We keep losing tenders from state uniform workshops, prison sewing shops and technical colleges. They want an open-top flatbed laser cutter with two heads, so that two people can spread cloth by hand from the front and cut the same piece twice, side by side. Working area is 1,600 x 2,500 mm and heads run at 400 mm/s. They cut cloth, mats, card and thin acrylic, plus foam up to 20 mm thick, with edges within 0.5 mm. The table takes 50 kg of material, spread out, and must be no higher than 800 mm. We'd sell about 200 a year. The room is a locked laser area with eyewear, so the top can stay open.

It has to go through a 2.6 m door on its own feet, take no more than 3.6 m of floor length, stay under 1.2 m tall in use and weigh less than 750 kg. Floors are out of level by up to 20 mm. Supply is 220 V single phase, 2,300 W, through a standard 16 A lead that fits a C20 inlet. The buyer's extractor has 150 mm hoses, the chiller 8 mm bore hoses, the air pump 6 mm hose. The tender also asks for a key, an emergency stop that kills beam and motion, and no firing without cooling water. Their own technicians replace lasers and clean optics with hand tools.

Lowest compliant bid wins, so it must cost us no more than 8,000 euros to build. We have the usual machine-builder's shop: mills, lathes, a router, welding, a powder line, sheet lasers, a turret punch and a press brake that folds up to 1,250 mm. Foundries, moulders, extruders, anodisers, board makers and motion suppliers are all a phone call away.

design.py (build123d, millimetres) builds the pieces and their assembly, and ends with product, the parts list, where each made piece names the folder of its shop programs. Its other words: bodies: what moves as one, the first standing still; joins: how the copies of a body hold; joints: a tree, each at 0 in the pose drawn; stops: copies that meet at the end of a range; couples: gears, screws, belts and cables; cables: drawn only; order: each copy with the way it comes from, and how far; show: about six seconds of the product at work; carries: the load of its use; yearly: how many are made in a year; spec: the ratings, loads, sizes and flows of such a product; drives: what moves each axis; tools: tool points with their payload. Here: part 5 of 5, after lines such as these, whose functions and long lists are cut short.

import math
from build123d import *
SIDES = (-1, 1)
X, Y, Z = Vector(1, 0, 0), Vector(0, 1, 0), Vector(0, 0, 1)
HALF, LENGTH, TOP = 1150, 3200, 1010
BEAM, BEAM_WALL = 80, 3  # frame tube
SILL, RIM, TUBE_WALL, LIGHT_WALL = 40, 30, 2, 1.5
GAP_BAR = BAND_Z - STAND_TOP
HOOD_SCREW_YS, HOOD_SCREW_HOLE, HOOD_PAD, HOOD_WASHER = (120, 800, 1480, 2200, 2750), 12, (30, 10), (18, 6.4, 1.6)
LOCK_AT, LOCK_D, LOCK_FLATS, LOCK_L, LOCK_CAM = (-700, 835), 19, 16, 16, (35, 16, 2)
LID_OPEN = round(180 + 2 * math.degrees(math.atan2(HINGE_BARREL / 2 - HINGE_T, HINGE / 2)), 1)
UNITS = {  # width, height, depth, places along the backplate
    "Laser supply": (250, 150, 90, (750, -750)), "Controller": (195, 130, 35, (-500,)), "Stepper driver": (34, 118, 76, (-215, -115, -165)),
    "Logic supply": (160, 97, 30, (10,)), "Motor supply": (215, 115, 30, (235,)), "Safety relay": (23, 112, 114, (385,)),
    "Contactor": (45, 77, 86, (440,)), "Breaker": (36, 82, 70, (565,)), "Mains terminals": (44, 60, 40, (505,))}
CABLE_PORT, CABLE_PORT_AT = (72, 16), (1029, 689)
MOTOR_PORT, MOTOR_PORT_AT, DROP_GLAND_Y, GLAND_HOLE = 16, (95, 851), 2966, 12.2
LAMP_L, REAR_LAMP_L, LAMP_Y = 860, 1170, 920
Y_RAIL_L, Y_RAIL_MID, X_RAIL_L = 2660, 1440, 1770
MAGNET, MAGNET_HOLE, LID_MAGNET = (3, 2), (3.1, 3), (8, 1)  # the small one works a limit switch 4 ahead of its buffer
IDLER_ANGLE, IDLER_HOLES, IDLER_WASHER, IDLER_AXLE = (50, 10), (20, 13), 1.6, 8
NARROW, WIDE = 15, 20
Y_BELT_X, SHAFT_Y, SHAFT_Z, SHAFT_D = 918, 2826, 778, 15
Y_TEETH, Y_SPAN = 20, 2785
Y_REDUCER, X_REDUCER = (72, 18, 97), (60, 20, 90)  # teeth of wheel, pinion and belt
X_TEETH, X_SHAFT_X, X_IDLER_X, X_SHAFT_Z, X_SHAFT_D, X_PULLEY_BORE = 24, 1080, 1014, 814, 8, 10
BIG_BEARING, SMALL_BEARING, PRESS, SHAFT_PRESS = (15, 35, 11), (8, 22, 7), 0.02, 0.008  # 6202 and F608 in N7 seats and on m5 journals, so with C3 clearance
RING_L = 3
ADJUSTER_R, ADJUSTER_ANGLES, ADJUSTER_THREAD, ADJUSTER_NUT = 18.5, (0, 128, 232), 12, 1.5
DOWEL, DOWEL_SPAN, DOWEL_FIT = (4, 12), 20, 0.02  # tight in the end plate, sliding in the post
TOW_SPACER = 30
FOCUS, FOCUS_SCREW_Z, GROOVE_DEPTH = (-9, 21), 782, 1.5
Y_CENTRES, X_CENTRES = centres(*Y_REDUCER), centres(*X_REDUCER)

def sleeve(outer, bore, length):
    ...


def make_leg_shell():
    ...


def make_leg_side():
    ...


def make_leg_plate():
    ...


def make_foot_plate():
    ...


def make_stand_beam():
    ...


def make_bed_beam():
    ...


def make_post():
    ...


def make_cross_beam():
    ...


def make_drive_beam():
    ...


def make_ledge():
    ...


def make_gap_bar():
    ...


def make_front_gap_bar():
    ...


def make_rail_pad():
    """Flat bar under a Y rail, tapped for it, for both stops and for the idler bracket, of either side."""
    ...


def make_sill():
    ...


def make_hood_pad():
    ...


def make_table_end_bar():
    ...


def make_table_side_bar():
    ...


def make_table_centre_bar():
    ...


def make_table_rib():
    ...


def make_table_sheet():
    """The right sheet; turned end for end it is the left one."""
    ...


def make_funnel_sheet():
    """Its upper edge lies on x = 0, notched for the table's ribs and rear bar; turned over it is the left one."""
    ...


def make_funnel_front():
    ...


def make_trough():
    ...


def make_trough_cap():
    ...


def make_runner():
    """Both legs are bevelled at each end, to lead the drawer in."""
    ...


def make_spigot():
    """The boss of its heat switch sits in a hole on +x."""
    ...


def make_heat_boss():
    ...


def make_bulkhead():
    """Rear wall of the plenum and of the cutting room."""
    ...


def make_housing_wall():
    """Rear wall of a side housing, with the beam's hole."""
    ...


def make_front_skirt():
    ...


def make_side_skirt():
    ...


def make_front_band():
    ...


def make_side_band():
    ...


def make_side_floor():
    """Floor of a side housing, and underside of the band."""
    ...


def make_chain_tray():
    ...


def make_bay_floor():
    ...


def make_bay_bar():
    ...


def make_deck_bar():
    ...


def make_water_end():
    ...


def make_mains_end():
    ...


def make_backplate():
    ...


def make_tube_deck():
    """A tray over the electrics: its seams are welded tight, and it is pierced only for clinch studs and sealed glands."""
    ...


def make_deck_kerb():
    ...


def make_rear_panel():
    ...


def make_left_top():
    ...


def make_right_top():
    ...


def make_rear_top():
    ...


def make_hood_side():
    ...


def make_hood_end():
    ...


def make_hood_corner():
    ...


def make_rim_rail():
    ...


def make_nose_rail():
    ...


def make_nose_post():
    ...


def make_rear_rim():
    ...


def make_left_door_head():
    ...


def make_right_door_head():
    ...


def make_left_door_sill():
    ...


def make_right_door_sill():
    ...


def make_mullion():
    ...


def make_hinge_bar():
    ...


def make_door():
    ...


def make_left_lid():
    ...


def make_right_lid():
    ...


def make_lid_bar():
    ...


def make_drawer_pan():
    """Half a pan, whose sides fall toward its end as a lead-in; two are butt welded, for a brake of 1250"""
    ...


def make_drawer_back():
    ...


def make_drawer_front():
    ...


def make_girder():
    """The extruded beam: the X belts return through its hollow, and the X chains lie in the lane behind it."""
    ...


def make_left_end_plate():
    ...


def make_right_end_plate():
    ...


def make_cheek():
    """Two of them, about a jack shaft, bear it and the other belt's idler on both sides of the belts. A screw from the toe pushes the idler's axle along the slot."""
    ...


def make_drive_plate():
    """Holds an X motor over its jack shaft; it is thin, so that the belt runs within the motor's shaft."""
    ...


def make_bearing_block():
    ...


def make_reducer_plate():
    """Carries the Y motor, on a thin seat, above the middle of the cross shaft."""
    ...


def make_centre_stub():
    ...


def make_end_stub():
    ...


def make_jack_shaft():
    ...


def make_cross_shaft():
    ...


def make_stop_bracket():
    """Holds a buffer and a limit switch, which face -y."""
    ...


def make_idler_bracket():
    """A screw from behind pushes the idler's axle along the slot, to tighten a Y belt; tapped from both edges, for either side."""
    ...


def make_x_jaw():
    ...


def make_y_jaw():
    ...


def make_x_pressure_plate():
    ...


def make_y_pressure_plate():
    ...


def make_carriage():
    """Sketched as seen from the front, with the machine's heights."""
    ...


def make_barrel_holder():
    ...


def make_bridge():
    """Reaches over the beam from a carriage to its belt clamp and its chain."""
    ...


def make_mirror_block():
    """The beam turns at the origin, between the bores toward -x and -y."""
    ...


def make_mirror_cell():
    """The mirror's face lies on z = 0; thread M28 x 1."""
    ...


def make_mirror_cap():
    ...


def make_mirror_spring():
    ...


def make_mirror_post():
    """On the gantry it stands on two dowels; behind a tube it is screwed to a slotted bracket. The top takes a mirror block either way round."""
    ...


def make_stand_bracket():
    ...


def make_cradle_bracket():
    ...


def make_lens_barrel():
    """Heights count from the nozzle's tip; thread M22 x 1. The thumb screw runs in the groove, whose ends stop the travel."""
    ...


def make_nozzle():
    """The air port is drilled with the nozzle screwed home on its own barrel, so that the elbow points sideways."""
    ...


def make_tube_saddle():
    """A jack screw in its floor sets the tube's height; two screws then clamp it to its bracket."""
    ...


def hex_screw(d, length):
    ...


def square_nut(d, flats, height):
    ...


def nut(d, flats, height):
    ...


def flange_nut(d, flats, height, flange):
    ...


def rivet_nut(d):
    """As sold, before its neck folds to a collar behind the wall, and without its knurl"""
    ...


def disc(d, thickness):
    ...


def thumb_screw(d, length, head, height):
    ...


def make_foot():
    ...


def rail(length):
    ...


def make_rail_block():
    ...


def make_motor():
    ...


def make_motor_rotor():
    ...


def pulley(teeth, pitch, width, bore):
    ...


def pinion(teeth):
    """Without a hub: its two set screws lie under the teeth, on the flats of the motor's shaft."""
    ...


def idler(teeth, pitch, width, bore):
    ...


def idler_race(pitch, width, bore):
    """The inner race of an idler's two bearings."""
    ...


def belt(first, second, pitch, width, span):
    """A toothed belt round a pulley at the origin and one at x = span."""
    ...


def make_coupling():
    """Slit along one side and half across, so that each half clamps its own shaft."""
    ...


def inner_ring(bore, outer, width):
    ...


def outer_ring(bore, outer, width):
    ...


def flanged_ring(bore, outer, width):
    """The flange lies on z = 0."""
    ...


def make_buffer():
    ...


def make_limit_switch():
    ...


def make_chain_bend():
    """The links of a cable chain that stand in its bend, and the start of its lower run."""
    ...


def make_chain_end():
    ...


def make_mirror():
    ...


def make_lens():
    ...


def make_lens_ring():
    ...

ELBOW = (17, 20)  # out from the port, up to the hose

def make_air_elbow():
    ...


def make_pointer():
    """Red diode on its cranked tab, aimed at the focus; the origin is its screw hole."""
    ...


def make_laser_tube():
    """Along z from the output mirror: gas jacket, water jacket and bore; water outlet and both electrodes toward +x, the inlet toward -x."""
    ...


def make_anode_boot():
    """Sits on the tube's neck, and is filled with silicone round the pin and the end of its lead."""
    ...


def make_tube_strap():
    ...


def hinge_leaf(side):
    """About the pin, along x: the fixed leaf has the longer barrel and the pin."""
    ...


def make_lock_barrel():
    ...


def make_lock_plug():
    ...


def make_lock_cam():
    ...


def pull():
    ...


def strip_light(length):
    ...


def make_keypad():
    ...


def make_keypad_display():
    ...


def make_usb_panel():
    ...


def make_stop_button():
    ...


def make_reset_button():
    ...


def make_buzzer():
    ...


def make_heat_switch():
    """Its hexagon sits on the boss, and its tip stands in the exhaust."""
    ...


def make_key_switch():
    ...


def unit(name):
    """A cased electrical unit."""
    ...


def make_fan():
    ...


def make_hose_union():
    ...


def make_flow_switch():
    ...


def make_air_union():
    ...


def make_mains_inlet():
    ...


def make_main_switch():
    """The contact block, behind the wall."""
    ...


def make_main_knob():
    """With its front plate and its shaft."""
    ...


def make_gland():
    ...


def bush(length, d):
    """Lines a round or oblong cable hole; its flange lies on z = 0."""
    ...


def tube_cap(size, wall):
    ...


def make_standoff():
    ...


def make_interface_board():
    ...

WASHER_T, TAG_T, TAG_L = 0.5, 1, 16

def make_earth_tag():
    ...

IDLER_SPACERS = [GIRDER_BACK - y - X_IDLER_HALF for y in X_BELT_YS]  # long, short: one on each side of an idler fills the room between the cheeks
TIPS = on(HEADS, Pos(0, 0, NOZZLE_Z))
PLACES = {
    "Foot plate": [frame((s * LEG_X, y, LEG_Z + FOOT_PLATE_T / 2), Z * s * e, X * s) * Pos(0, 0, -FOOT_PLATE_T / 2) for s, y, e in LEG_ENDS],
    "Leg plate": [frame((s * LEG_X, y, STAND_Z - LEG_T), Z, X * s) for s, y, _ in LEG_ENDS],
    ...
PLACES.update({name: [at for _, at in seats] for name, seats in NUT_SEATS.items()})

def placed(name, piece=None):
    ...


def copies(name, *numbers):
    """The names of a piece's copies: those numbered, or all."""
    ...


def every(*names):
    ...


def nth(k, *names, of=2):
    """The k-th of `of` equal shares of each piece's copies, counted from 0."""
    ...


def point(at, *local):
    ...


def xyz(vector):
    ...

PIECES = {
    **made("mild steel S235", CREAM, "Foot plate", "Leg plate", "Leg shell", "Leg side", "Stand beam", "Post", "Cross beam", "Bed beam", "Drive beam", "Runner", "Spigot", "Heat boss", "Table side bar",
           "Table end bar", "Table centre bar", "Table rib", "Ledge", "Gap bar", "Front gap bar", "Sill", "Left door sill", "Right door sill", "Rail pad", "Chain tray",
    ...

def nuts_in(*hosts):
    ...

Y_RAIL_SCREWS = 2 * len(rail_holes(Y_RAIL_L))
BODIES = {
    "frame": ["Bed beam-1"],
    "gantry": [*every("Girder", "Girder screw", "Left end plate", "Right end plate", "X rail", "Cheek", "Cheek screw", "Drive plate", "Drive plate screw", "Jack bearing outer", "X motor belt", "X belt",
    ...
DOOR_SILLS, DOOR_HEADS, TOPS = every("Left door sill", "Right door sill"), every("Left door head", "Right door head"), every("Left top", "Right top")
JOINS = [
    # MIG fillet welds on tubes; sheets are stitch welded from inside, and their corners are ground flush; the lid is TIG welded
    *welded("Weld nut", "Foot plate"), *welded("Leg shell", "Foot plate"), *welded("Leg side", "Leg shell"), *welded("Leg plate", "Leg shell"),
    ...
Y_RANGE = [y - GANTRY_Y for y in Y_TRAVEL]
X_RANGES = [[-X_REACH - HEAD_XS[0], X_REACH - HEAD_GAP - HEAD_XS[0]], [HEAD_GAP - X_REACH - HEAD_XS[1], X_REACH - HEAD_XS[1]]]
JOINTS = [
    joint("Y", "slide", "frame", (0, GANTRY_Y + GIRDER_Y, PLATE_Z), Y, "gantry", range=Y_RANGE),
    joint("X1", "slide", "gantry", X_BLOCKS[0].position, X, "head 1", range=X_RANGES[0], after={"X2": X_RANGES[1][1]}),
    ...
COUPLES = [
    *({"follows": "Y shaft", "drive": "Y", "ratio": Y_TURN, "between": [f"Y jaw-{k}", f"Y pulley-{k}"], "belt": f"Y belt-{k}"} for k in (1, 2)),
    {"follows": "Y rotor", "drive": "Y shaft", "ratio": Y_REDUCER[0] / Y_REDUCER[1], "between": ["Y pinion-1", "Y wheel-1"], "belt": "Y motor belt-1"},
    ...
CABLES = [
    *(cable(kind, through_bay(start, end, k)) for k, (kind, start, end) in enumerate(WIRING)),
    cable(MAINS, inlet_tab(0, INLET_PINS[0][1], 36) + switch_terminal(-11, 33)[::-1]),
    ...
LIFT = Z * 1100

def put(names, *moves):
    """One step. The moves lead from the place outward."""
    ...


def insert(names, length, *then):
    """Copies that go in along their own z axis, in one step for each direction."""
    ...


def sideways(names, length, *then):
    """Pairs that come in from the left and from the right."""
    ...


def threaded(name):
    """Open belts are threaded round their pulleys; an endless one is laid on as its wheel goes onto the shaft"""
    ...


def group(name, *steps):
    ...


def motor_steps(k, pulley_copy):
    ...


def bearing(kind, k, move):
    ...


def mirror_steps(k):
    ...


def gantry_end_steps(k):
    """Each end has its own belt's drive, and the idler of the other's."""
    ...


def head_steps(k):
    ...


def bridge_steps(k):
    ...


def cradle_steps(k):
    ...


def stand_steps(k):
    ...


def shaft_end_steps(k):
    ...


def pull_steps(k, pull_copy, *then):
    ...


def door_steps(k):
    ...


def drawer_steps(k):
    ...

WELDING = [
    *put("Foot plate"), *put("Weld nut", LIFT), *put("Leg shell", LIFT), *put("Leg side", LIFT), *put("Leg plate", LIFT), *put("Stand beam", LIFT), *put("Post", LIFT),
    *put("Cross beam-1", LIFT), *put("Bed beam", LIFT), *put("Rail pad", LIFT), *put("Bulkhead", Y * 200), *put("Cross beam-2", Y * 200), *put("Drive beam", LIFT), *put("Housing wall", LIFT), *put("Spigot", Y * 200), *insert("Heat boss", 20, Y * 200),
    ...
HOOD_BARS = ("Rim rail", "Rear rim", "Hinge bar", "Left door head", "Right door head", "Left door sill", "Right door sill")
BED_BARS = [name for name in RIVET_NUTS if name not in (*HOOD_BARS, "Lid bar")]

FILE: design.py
HOOD = group(
    "hood", put("Rear top"), put(TOPS, Y * -200), put("Rim rail", -LIFT), put("Nose rail", -LIFT), put("Nose post", -LIFT), put("Rear rim", -LIFT), put("Hinge bar", -LIFT), put(DOOR_HEADS, -LIFT),
    put("Mullion", -LIFT), put(DOOR_SILLS, -LIFT), sideways("Hood side", 200), sideways("Hood end", 200), put("Hood corner", Y * 200),
    *(insert(nth(k, "Head cap"), 16, Z * -100, X * s * -80, -LIFT) for k, s in enumerate(SIDES)), insert(nuts_in(*HOOD_BARS), 400),
    *(put(copy, -LIFT) for copy in ("Earth washer-3", "Earth tag-3", "Earth tag-8", "Bond screw-1")), put(every("Side lamp", "Rear lamp"), -LIFT), insert("Lamp screw", 400),
    insert(every("Keypad", "Keypad display"), 200), insert(every("USB panel", "Stop button", "Key switch", "Reset button", "Buzzer"), 200), insert("Panel nut", 40, -LIFT), insert("Switch nut", 400))
Y_DRIVE = [
    *group("Y reducer", put("Reducer plate"), bearing("Shaft", 1, X * 60), bearing("Shaft", 2, X * 60), put("Centre stub", X * 150),
           put("Shaft ring-1", X * -100), put("Shaft ring-2", X * 100), put("Y wheel", X * -100), insert(["Pulley screw-5"], 130), motor_steps(3, "Y pinion-1"), threaded("Y motor belt")),
    *put("@Y reducer", LIFT), *insert(nth(4, "Wall screw", of=5), 150, LIFT), *sideways(copies("Coupling", 1, 3), 100, LIFT), *sideways("Cross shaft", 25, Y * -100, LIFT), *sideways(copies("Coupling", 2, 4), 25, LIFT),
    *shaft_end_steps(0), *shaft_end_steps(1), *insert("Coupling screw", 150, LIFT),
    *put("Idler bracket", LIFT), *put("Idler bracket screw", LIFT),
    *(step for k, s in enumerate(SIDES) for step in (
        *group(f"Y idler {k + 1}", put(nth(k, "Y idler", "Y idler race")), insert(nth(k, "Y idler screw"), 60), insert(nth(k, "Y idler washer"), -40)), *put(f"@Y idler {k + 1}", X * s * -30, LIFT))),
    *insert("Y idler nut", 30, LIFT),
]
GIRDER = group(
    "girder", put("Girder"), put("X rail", Y * -100), insert(copies("Rail screw")[Y_RAIL_SCREWS:], 100), put("@head 1", X * -1100), put("@head 2", X * 400), put(copies("Stop bracket", 5, 6), Y * -200),
    insert(copies("Bracket screw")[8:], 200), insert(copies("Buffer", 5, 6), 20, LIFT), insert(copies("Limit switch", 3, 4), -40, LIFT), insert(copies("Limit switch nut", 3, 4), 40, LIFT),
    put(copies("Chain end", 5, 6), LIFT), put("Lane screw", LIFT), insert("Lane nut", 200))
ELECTRICS = [
    *(step for names in (*UNITS, copies("Earth washer", 1, 2), copies("Earth tag", 1, 2), copies("Earth tag", 6, 7), "Standoff", "Interface board") for step in put(names, Y * 400)),
    *insert(every("Unit screw", "Earth screw", "Board screw"), 400), *put("Mains inlet", X * 100), *insert("Inlet screw", 100), *insert("Inlet nut", 40, Y * 400),
    *put("Main switch", X * -40, Y * 400), *put("Main knob", X * 100), *insert("Main switch screw", 100),
    *put("Fan", X * -40, Z * 20, Y * 400), *insert("Fan screw", 100), *insert("Fan nut", 40, Z * 20, Y * 400), *insert("Heat switch", 25, Y * 400), *insert(every("Flow switch", "Hose union", "Air union"), 100),
    *insert(copies("Fitting nut")[:4], 90, LIFT), *insert(copies("Fitting nut")[4:], 90, Y * 400),
]
REAR_PANEL = group("rear panel", put("Rear panel"), *(insert([copy], 40) for copy in ("Panel bond screw-1", "Earth washer-5", "Earth tag-5", "Panel bond nut-1")))
LID = group(
    "lid", put("Left lid"), put("Right lid", X * 100), put("Lid bar", -LIFT), insert(nuts_in("Lid bar") + nth(1, "Bar cap"), 400), pull_steps(2, "Lid pull-1", -LIFT), pull_steps(3, "Lid pull-2", -LIFT),
    put("Lid magnet", Y * -400), put(every("Lock barrel", "Lock plug"), Y * 100), *(insert(name, 40, -LIFT) for name in ("Lock nut", "Lock cam", "Cam screw")),
    *(put(copy, -LIFT) for copy in ("Earth washer-4", "Earth tag-4", "Bond screw-2")))
ORDER = [  # each weldment is coated before anything else is fitted to it; the Y rails are shimmed level on their pads
    *WELDING, *insert(nuts_in(*BED_BARS), 20, LIFT), *insert([*every("Beam cap", "Oblong bush", "Small bush", "Gland"), *nth(0, "Bar cap")], 400), *insert("Gland nut", 40, Y * 400),
    *put("Foot nut", Z * -200), *put("Foot", Z * -200), *put("Table sheet", LIFT), *put("Table screw", LIFT), *put("Y rail", LIFT), *put(copies("Rail screw")[:Y_RAIL_SCREWS], LIFT),
    *put(copies("Rail block", 2, 4), Y * 530, LIFT), *put(copies("Rail block", 1, 3), Y * -2150, LIFT), *Y_DRIVE,
    *put(copies("Stop bracket", 1, 3, 7, 8, 9), LIFT), *sideways(copies("Stop bracket", 2, 4), 40, LIFT), *put(copies("Bracket screw")[:8] + copies("Lid stop nut"), LIFT), *insert("Y tension screw", 14, LIFT),
    *insert(copies("Buffer", 1, 2, 3, 4, 7, 8), 20, LIFT), *insert(copies("Limit switch", 1, 2, 5, 6), 40, LIFT), *insert(copies("Limit switch nut", 1, 2, 5, 6), 24, LIFT),
    *put(copies("Chain end", 1, 2), LIFT), *put("Anchor screw", LIFT), *put(copies("Chain bend", 1, 2), LIFT),
    *(step for k in range(6) for step in mirror_steps(k)), *gantry_end_steps(0), *gantry_end_steps(1), *head_steps(0), *head_steps(1),
    *put("@gantry end 1", LIFT), *put("@gantry end 2", LIFT), *put(copies("Block screw")[:16], LIFT), *threaded("Y belt"),
    *sideways("Y jaw", -60, LIFT), *sideways("Y pressure plate", -60, LIFT), *put("Y clamp screw", LIFT),
    *GIRDER, *put("@girder", LIFT), *put("Girder screw", LIFT),
    *put("X jaw", LIFT), *threaded("X belt"), *put("X pressure plate", LIFT), *put(copies("Chain bend", 3, 4), LIFT),
    *bridge_steps(0), *bridge_steps(1), *insert("Bridge screw", 40, LIFT), *put("X clamp screw", LIFT),
    *stand_steps(0), *stand_steps(1), *(step for k in range(4) for step in cradle_steps(k)), *put("Deck nut", LIFT),
    *(step for k in range(4) for step in put(f"@mirror {k + 1}", LIFT)), *put(copies("Mirror block screw")[:8], LIFT),
    *ELECTRICS, *put("Laser tube", LIFT), *put("Tube strap", LIFT), *put("Strap screw", LIFT), *put("Anode boot", LIFT),
    *HOOD, *put("@hood", LIFT), *(step for name in ("Hood washer", "Hood screw") for k, s in enumerate(SIDES) for step in (
        *put(nth(k, name)[:1], Z * 150, X * s * -400, LIFT), *put(nth(k, name)[1:], Z * 60, X * s * 100))),
    *(step for k in range(4) for step in door_steps(k)), *insert("Door screw", 100), *REAR_PANEL, *put("@rear panel", Y * 100), *insert("Panel screw", 100),
    *LID, *put("@lid", Z * 20, Y * 40, LIFT), *put(every("Fixed leaf", "Lid leaf"), LIFT), *put("Hinge screw", LIFT), *drawer_steps(0), *drawer_steps(1),
]

if __name__ == "__main__":
    assembly = Compound(children=[
        *placed("Foot plate", make_foot_plate()),  # Foot plate
        *placed("Leg plate", make_leg_plate()),  # Leg plate
        *placed("Leg shell", make_leg_shell()),  # Leg shell
        *placed("Leg side", make_leg_side()),  # Leg side
        *placed("Weld nut", square_nut(16, 24, 13)),  # Weld nut
        *placed("Foot", make_foot()),  # Foot
        *placed("Foot nut", nut(16, 24, 8)),  # Foot nut
        *placed("Stand beam", make_stand_beam()),  # Stand beam
        *placed("Post", make_post()),  # Post
        *placed("Cross beam", make_cross_beam()),  # Cross beam
        *placed("Bed beam", make_bed_beam()),  # Bed beam
        *placed("Drive beam", make_drive_beam()),  # Drive beam
        *placed("Bulkhead", make_bulkhead()),  # Bulkhead
        *placed("Housing wall", make_housing_wall()),  # Housing wall
        *placed("Trough", make_trough()),  # Trough
        *placed("Trough cap", make_trough_cap()),  # Trough cap
        *placed("Runner", make_runner()),  # Runner
        *placed("Funnel front", make_funnel_front()),  # Funnel front
        *placed("Funnel sheet", make_funnel_sheet()),  # Funnel sheet
        *placed("Spigot", make_spigot()),  # Spigot
        *placed("Heat boss", make_heat_boss()),  # Heat boss
        *placed("Heat switch", make_heat_switch()),  # Heat switch
        *placed("Table side bar", make_table_side_bar()),  # Table side bar
        *placed("Table end bar", make_table_end_bar()),  # Table end bar
        *placed("Table centre bar", make_table_centre_bar()),  # Table centre bar
        *placed("Table rib", make_table_rib()),  # Table rib
        *placed("Ledge", make_ledge()),  # Ledge
        *placed("Gap bar", make_gap_bar()),  # Gap bar
        *placed("Front gap bar", make_front_gap_bar()),  # Front gap bar
        *placed("Front skirt", make_front_skirt()),  # Front skirt
        *placed("Side skirt", make_side_skirt()),  # Side skirt
        *placed("Side floor", make_side_floor()),  # Side floor
        *placed("Side band", make_side_band()),  # Side band
        *placed("Front band", make_front_band()),  # Front band
        *placed("Sill", make_sill()),  # Sill
        *placed("Hood pad", make_hood_pad()),  # Hood pad
        *placed("Left door sill", make_left_door_sill()),  # Left door sill
        *placed("Right door sill", make_right_door_sill()),  # Right door sill
        *placed("Rail pad", make_rail_pad()),  # Rail pad
        *placed("Chain tray", make_chain_tray()),  # Chain tray
        *placed("Bay floor", make_bay_floor()),  # Bay floor
        *placed("Backplate", make_backplate()),  # Backplate
        *placed("Water end", make_water_end()),  # Water end
        *placed("Mains end", make_mains_end()),  # Mains end
        *placed("Bay bar", make_bay_bar()),  # Bay bar
        *placed("Deck bar", make_deck_bar()),  # Deck bar
        *placed("Tube deck", make_tube_deck()),  # Tube deck
        *placed("Deck kerb", make_deck_kerb()),  # Deck kerb
        *placed("Deck stud", disc(5, 16)),  # Deck stud
        *placed("Lid stop stud", disc(4, 16)),  # Lid stop stud
        *placed("Beam cap", tube_cap(BEAM, BEAM_WALL)),  # Beam cap
        *placed("Bar cap", tube_cap(GAP_BAR, LIGHT_WALL)),  # Bar cap
        *placed("Head cap", tube_cap(SILL, TUBE_WALL)),  # Head cap
        *placed("Oblong bush", bush(*CABLE_PORT)),  # Oblong bush
        *placed("Small bush", bush(MOTOR_PORT, MOTOR_PORT)),  # Small bush
        *placed("Gland", make_gland()),  # Gland
        *placed("Gland nut", nut(12, 18, 6)),  # Gland nut
        *placed("Table sheet", make_table_sheet()),  # Table sheet
        *placed("Table screw"),  # Table screw
        *placed("Rear panel", make_rear_panel()),  # Rear panel
        *placed("Panel screw"),  # Panel screw
        *placed("Left top", make_left_top()),  # Left top
        *placed("Right top", make_right_top()),  # Right top
        *placed("Rear top", make_rear_top()),  # Rear top
        *placed("Rim rail", make_rim_rail()),  # Rim rail
        *placed("Nose rail", make_nose_rail()),  # Nose rail
        *placed("Nose post", make_nose_post()),  # Nose post
        *placed("Rear rim", make_rear_rim()),  # Rear rim
        *placed("Left door head", make_left_door_head()),  # Left door head
        *placed("Right door head", make_right_door_head()),  # Right door head
        *placed("Mullion", make_mullion()),  # Mullion
        *placed("Hinge bar", make_hinge_bar()),  # Hinge bar
        *placed("Hood side", make_hood_side()),  # Hood side
        *placed("Hood end", make_hood_end()),  # Hood end
        *placed("Hood corner", make_hood_corner()),  # Hood corner
        *placed("Hood washer", sleeve(*HOOD_WASHER)),  # Hood washer
        *placed("Hood screw"),  # Hood screw
        *placed("Door", make_door()),  # Door
        *placed("Door stud", disc(5, 16)),  # Door stud
        *placed("Door screw"),  # Door screw
        *placed("Left lid", make_left_lid()),  # Left lid
        *placed("Right lid", make_right_lid()),  # Right lid
        *placed("Lid bar", make_lid_bar()),  # Lid bar
        *placed("Fixed leaf", hinge_leaf(-1)),  # Fixed leaf
        *placed("Lid leaf", hinge_leaf(1)),  # Lid leaf
        *placed("Hinge screw"),  # Hinge screw
        *placed("Lock barrel", make_lock_barrel()),  # Lock barrel
        *placed("Lock plug", make_lock_plug()),  # Lock plug
        *placed("Lock nut", nut(LOCK_D, 22, 3)),  # Lock nut
        *placed("Lock cam", make_lock_cam()),  # Lock cam
        *placed("Cam screw"),  # Cam screw
        *placed("Drawer pan", make_drawer_pan()),  # Drawer pan
        *placed("Drawer back", make_drawer_back()),  # Drawer back
        *placed("Drawer front", make_drawer_front()),  # Drawer front
        *placed("Drawer pull", pull()),  # Drawer pull
        *placed("Lid pull", pull()),  # Lid pull
        *placed("Door pull", pull()),  # Door pull
        *placed("Pull screw"),  # Pull screw
        *placed("Pull nut", nut(4, 7, 3.2)),  # Pull nut
        *placed("Side lamp", strip_light(LAMP_L)),  # Side lamp
        *placed("Rear lamp", strip_light(REAR_LAMP_L)),  # Rear lamp
        *placed("Lamp screw"),  # Lamp screw
        *placed("Keypad", make_keypad()),  # Keypad
        *placed("Keypad display", make_keypad_display()),  # Keypad display
        *placed("USB panel", make_usb_panel()),  # USB panel
        *placed("Panel nut", nut(4, 7, 3.2)),  # Panel nut
        *placed("Stop button", make_stop_button()),  # Stop button
        *placed("Key switch", make_key_switch()),  # Key switch
        *placed("Reset button", make_reset_button()),  # Reset button
        *placed("Buzzer", make_buzzer()),  # Buzzer
        *placed("Switch nut", nut(22, 27, 6)),  # Switch nut
        *placed("Y rail", rail(Y_RAIL_L)),  # Y rail
        *placed("X rail", rail(X_RAIL_L)),  # X rail
        *placed("Rail screw"),  # Rail screw
        *placed("Rail block", make_rail_block()),  # Rail block
        *placed("Block screw"),  # Block screw
        *placed("Stop bracket", make_stop_bracket()),  # Stop bracket
        *placed("Idler bracket", make_idler_bracket()),  # Idler bracket
        *placed("Idler bracket screw"),  # Idler bracket screw
        *placed("Y tension screw", hex_screw(5, 16)),  # Y tension screw
        *placed("Bracket screw"),  # Bracket screw
        *placed("Lid stop nut", nut(4, 7, 3.2)),  # Lid stop nut
        *placed("Buffer", make_buffer()),  # Buffer
        *placed("Limit switch", make_limit_switch()),  # Limit switch
        *placed("Limit switch nut", nut(8, 13, 4)),  # Limit switch nut
        *placed("Magnet", disc(*MAGNET)),  # Magnet
        *placed("Lid magnet", disc(*LID_MAGNET)),  # Lid magnet
        *placed("Motor", make_motor()),  # Motor
        *placed("Motor rotor", make_motor_rotor()),  # Motor rotor
        *placed("Motor screw"),  # Motor screw
        *placed("Motor nut", square_nut(5, 8, 4)),  # Motor nut
        *placed("X pinion", pinion(X_REDUCER[1])),  # X pinion
        *placed("Y pinion", pinion(Y_REDUCER[1])),  # Y pinion
        *placed("Pinion screw"),  # Pinion screw
        *placed("X wheel", pulley(X_REDUCER[0], 3, NARROW, X_SHAFT_D)),  # X wheel
        *placed("Y wheel", pulley(Y_REDUCER[0], 3, NARROW, SHAFT_D)),  # Y wheel
        *placed("X motor belt", belt(*X_REDUCER[:2], 3, NARROW, X_CENTRES)),  # X motor belt
        *placed("Y motor belt", belt(*Y_REDUCER[:2], 3, NARROW, Y_CENTRES)),  # Y motor belt
        *placed("X pulley", pulley(X_TEETH, 3, NARROW, X_PULLEY_BORE)),  # X pulley
        *placed("Y pulley", pulley(Y_TEETH, 5, WIDE, SHAFT_D)),  # Y pulley
        *placed("Pulley screw"),  # Pulley screw
        *placed("Reducer plate", make_reducer_plate()),  # Reducer plate
        *placed("Bearing block", make_bearing_block()),  # Bearing block
        *placed("Wall screw"),  # Wall screw
        *placed("Shaft bearing outer", outer_ring(*BIG_BEARING)),  # Shaft bearing outer
        *placed("Shaft bearing inner", inner_ring(*BIG_BEARING)),  # Shaft bearing inner
        *placed("Centre stub", make_centre_stub()),  # Centre stub
        *placed("End stub", make_end_stub()),  # End stub
        *placed("Cross shaft", make_cross_shaft()),  # Cross shaft
        *placed("Shaft ring", sleeve(SHAFT_D + 5, SHAFT_D + 0.1, RING_L)),  # Shaft ring
        *placed("Coupling", make_coupling()),  # Coupling
        *placed("Coupling screw"),  # Coupling screw
        *placed("Y idler", idler(Y_TEETH, 5, WIDE, IDLER_AXLE)),  # Y idler
        *placed("Y idler race", idler_race(5, WIDE, IDLER_AXLE)),  # Y idler race
        *placed("Y idler screw"),  # Y idler screw
        *placed("Y idler washer", sleeve(16, 8.4, IDLER_WASHER)),  # Y idler washer
        *placed("Y idler nut", flange_nut(8, 13, 8, 17.9)),  # Y idler nut
        *placed("Y belt", belt(Y_TEETH, Y_TEETH, 5, WIDE, Y_SPAN)),  # Y belt
        *placed("Y jaw", make_y_jaw()),  # Y jaw
        *placed("Y pressure plate", make_y_pressure_plate()),  # Y pressure plate
        *placed("Y clamp screw"),  # Y clamp screw
        *placed("Left end plate", make_left_end_plate()),  # Left end plate
        *placed("Right end plate", make_right_end_plate()),  # Right end plate
        *placed("Girder", make_girder()),  # Girder
        *placed("Girder screw"),  # Girder screw
        *placed("Cheek", make_cheek()),  # Cheek
        *placed("Cheek screw"),  # Cheek screw
        *placed("Drive plate", make_drive_plate()),  # Drive plate
        *placed("Drive plate screw"),  # Drive plate screw
        *placed("Jack shaft", make_jack_shaft()),  # Jack shaft
        *placed("Jack bearing outer", flanged_ring(*SMALL_BEARING)),  # Jack bearing outer
        *placed("Jack bearing inner", inner_ring(*SMALL_BEARING)),  # Jack bearing inner
        *placed("X idler", idler(X_TEETH, 3, NARROW, IDLER_AXLE)),  # X idler
        *placed("X idler race", idler_race(3, NARROW, IDLER_AXLE)),  # X idler race
        *placed("Long idler spacer", sleeve(14, IDLER_AXLE + 0.2, IDLER_SPACERS[0])),  # Long idler spacer
        *placed("Short idler spacer", sleeve(14, IDLER_AXLE + 0.2, IDLER_SPACERS[1])),  # Short idler spacer
        *placed("X idler screw"),  # X idler screw
        *placed("X tension screw"),  # X tension screw
        *placed("Idler nut", flange_nut(8, 13, 8, 17.9)),  # Idler nut
        *placed("X belt", belt(X_TEETH, X_TEETH, 3, NARROW, X_SHAFT_X + X_IDLER_X)),  # X belt
        *placed("X jaw", make_x_jaw()),  # X jaw
        *placed("X pressure plate", make_x_pressure_plate()),  # X pressure plate
        *placed("X clamp screw"),  # X clamp screw
        *placed("Chain bend", make_chain_bend()),  # Chain bend
        *placed("Chain end", make_chain_end()),  # Chain end
        *placed("Anchor screw"),  # Anchor screw
        *placed("Lane screw"),  # Lane screw
        *placed("Lane nut", nut(4, 7, 3.2)),  # Lane nut
        *placed("Tow nut", nut(4, 7, 3.2)),  # Tow nut
        *placed("Y tow screw"),  # Y tow screw
        *placed("X tow screw"),  # X tow screw
        *placed("Tow spacer", sleeve(8, 4.3, TOW_SPACER)),  # Tow spacer
        *placed("Carriage", make_carriage()),  # Carriage
        *placed("Bridge", make_bridge()),  # Bridge
        *placed("Bridge screw"),  # Bridge screw
        *placed("Barrel holder", make_barrel_holder()),  # Barrel holder
        *placed("Holder screw"),  # Holder screw
        *placed("Focus screw", thumb_screw(4, 16, 14, 6)),  # Focus screw
        *placed("Lens barrel", make_lens_barrel()),  # Lens barrel
        *placed("Nozzle", make_nozzle()),  # Nozzle
        *placed("Lens", make_lens()),  # Lens
        *placed("Lens ring", make_lens_ring()),  # Lens ring
        *placed("Air elbow", make_air_elbow()),  # Air elbow
        *placed("Pointer", make_pointer()),  # Pointer
        *placed("Pointer screw"),  # Pointer screw
        *placed("Mirror post", make_mirror_post()),  # Mirror post
        *placed("Post screw"),  # Post screw
        *placed("Post dowel", disc(*DOWEL)),  # Post dowel
        *placed("Stand bracket", make_stand_bracket()),  # Stand bracket
        *placed("Stand screw"),  # Stand screw
        *placed("Mirror block", make_mirror_block()),  # Mirror block
        *placed("Mirror block screw"),  # Mirror block screw
        *placed("Mirror spring", make_mirror_spring()),  # Mirror spring
        *placed("Mirror cell", make_mirror_cell()),  # Mirror cell
        *placed("Mirror", make_mirror()),  # Mirror
        *placed("Mirror cap", make_mirror_cap()),  # Mirror cap
        *placed("Adjuster", thumb_screw(3, 30, 8, 6)),  # Adjuster
        *placed("Adjuster nut", nut(3, 5.5, ADJUSTER_NUT)),  # Adjuster nut
        *placed("Tube saddle", make_tube_saddle()),  # Tube saddle
        *placed("Saddle jack", hex_screw(6, 16)),  # Saddle jack
        *placed("Cradle bracket", make_cradle_bracket()),  # Cradle bracket
        *placed("Saddle screw"),  # Saddle screw
        *placed("Saddle nut", flange_nut(5, 8, 5, 11.8)),  # Saddle nut
        *placed("Deck nut", flange_nut(5, 8, 5, 11.8)),  # Deck nut
        *placed("Laser tube", make_laser_tube()),  # Laser tube
        *placed("Anode boot", make_anode_boot()),  # Anode boot
        *placed("Tube strap", make_tube_strap()),  # Tube strap
        *placed("Strap screw"),  # Strap screw
        *placed("Laser supply", unit("Laser supply")),  # Laser supply
        *placed("Controller", unit("Controller")),  # Controller
        *placed("Stepper driver", unit("Stepper driver")),  # Stepper driver
        *placed("Logic supply", unit("Logic supply")),  # Logic supply
        *placed("Motor supply", unit("Motor supply")),  # Motor supply
        *placed("Safety relay", unit("Safety relay")),  # Safety relay
        *placed("Contactor", unit("Contactor")),  # Contactor
        *placed("Breaker", unit("Breaker")),  # Breaker
        *placed("Mains terminals", unit("Mains terminals")),  # Mains terminals
        *placed("Unit screw"),  # Unit screw
        *placed("Earth washer", sleeve(8, 4.3, WASHER_T)),  # Earth washer
        *placed("Earth tag", make_earth_tag()),  # Earth tag
        *placed("Earth screw"),  # Earth screw
        *placed("Bond screw"),  # Bond screw
        *placed("Panel bond screw"),  # Panel bond screw
        *placed("Panel bond nut", nut(4, 7, 3.2)),  # Panel bond nut
        *placed("Standoff", make_standoff()),  # Standoff
        *placed("Interface board", make_interface_board()),  # Interface board
        *placed("Board screw"),  # Board screw
        *placed("Fan", make_fan()),  # Fan
        *placed("Fan screw"),  # Fan screw
        *placed("Fan nut", nut(4, 7, 3.2)),  # Fan nut
        *placed("Flow switch", make_flow_switch()),  # Flow switch
        *placed("Hose union", make_hose_union()),  # Hose union
        *placed("Air union", make_air_union()),  # Air union
        *placed("Fitting nut", nut(16, 24, 8)),  # Fitting nut
        *placed("Mains inlet", make_mains_inlet()),  # Mains inlet
        *placed("Main switch", make_main_switch()),  # Main switch
        *placed("Main knob", make_main_knob()),  # Main knob
        *placed("Main switch screw"),  # Main switch screw
        *placed("Inlet screw"),  # Inlet screw
        *placed("Inlet nut", nut(3, 5.5, 2.4)),  # Inlet nut
        *placed("Small rivet nut", rivet_nut(4)),  # Small rivet nut
        *placed("Large rivet nut", rivet_nut(5)),  # Large rivet nut
    ])

product = {
    "name": "Flatbed CO2 laser cutter with two heads, 1600 x 2500",
    "yearly": 200,
    "pieces": PIECES,
    "bodies": BODIES,
    "joins": JOINS,
    "joints": JOINTS,
    "couples": COUPLES,
    "stops": [
        {"joint": "Y", "at": Y_RANGE[0], "between": ["Left end plate-1", "Buffer-1"]}, {"joint": "Y", "at": Y_RANGE[1], "between": ["Left end plate-1", "Buffer-2"]},
        {"joint": "X1", "at": X_RANGES[0][0], "between": ["Carriage-1", "Buffer-5"]}, {"joint": "X2", "at": X_RANGES[1][1], "between": ["Carriage-2", "Buffer-6"]},
        {"joint": "X1", "at": X_RANGES[0][1], "between": ["Buffer-9", "Carriage-2"]}, {"joint": "X2", "at": X_RANGES[1][0], "between": ["Carriage-2", "Buffer-9"]},
        *({"joint": f"focus {k}", "at": end, "between": [f"Lens barrel-{k}", f"Focus screw-{k}"]} for k in (1, 2) for end in FOCUS),
        {"joint": "lid", "at": 0, "between": ["Left lid-1", "Buffer-7"]}, {"joint": "lid", "at": LID_OPEN, "between": ["Lid leaf-2", "Fixed leaf-2"]},
        {"joint": "drawer", "at": 0, "between": ["Drawer front-1", "Front skirt-1"]}, {"joint": "rear drawer", "at": 0, "between": ["Drawer front-2", "Bulkhead-1"]}],
    # A third of the 1.9 N m holding torque at 1000 rpm, through 4:1 and a radius of 15.9, or 3:1 and 11.5; the X belts bear 250 N
    "drives": [{"joint": "Y", "by": ["Motor-3", "Motor rotor-3"], "rated": 150, "peak": 450, "speed": 400},
               *({"joint": f"X{k}", "by": [f"Motor-{k}", f"Motor rotor-{k}"], "rated": 120, "peak": 250, "speed": 400} for k in (1, 2))],
    "tools": [{"on": f"Nozzle-{k + 1}", "at": xyz(at.position), "payload_kg": 0.3} for k, at in enumerate(TIPS)],
    "carries": [{"on": copies("Table sheet"), "newtons": 500}],
    # 220 V 15 A (2300 W at a power factor of 0.7): inlet and main switch (16 A), breaker with 30 mA trip, terminals; from there to the 24 V supply, and through the contactor to the 48 V supply and both laser supplies
    # Earth: from the inlet to a stud on the welded bed, and on to the terminals; hood, lid and rear panel are bonded from a second stud
    # 48 V 7.3 A: the three stepper drivers (4.2 A), each with a four-core lead to its motor (2.8 A), the X motors' through the Y chains
    # 24 V 6.2 A: the interface board's fuse (4 A), then controller, safety relay, lamps, fan, buzzer, and the relays of the two flow switches and the two heat switches
    # 5 V: from the board to both pointers, and from the controller to the keypad; the four limit switches end on the controller, and open as a magnet comes near
    # 28 kV, held to 28 mA by the controller's power limits: each laser supply to the potted anode of its tube, and back from the cathode; the controller fires it only while water comes back from the tubes
    # Each of the safety relay's two channels runs through the stop button, the key switch, one lid switch (closed by a magnet on the shut lid) and the relay of one heat switch, which sounds the buzzer as it drops
    # When one opens, the relay drops the contactor (motors and lasers), opens the enable input of both laser supplies, and opens the controller's stop input, which ends the job
    # It closes again only when the reset button is pressed and let go, with the contactor's mirror contact shut; the controller must then be homed and started from the keypad
    "cables": CABLES,
    "order": ORDER,
    "show": [{"light": True, "move": {"Y": -1400, "X1": -540, "X2": -571}, "seconds": 3.5},
             {"move": {"X1": -40, "X2": -71}, "seconds": 1.3}, {"move": {"Y": -1000, "X1": -300, "X2": -331}, "seconds": 1.2}, {"move": {"Y": -1400, "X1": -540, "X2": -571}, "seconds": 1.2}],
    "spec": {"size": [2 * HALF, LENGTH, None], "grams": 600000, "volts": 220, "watts": 2300,
             "flows": [{"of": "air", "bar": 1, "in": xyz(point(elbow, ELBOW[1] - 3, 0, ELBOW[0])), "out": xyz(point(tip, 0, 0, 1)), "bore": 1.5} for elbow, tip in zip(PLACES["Air elbow"], TIPS)]},
}
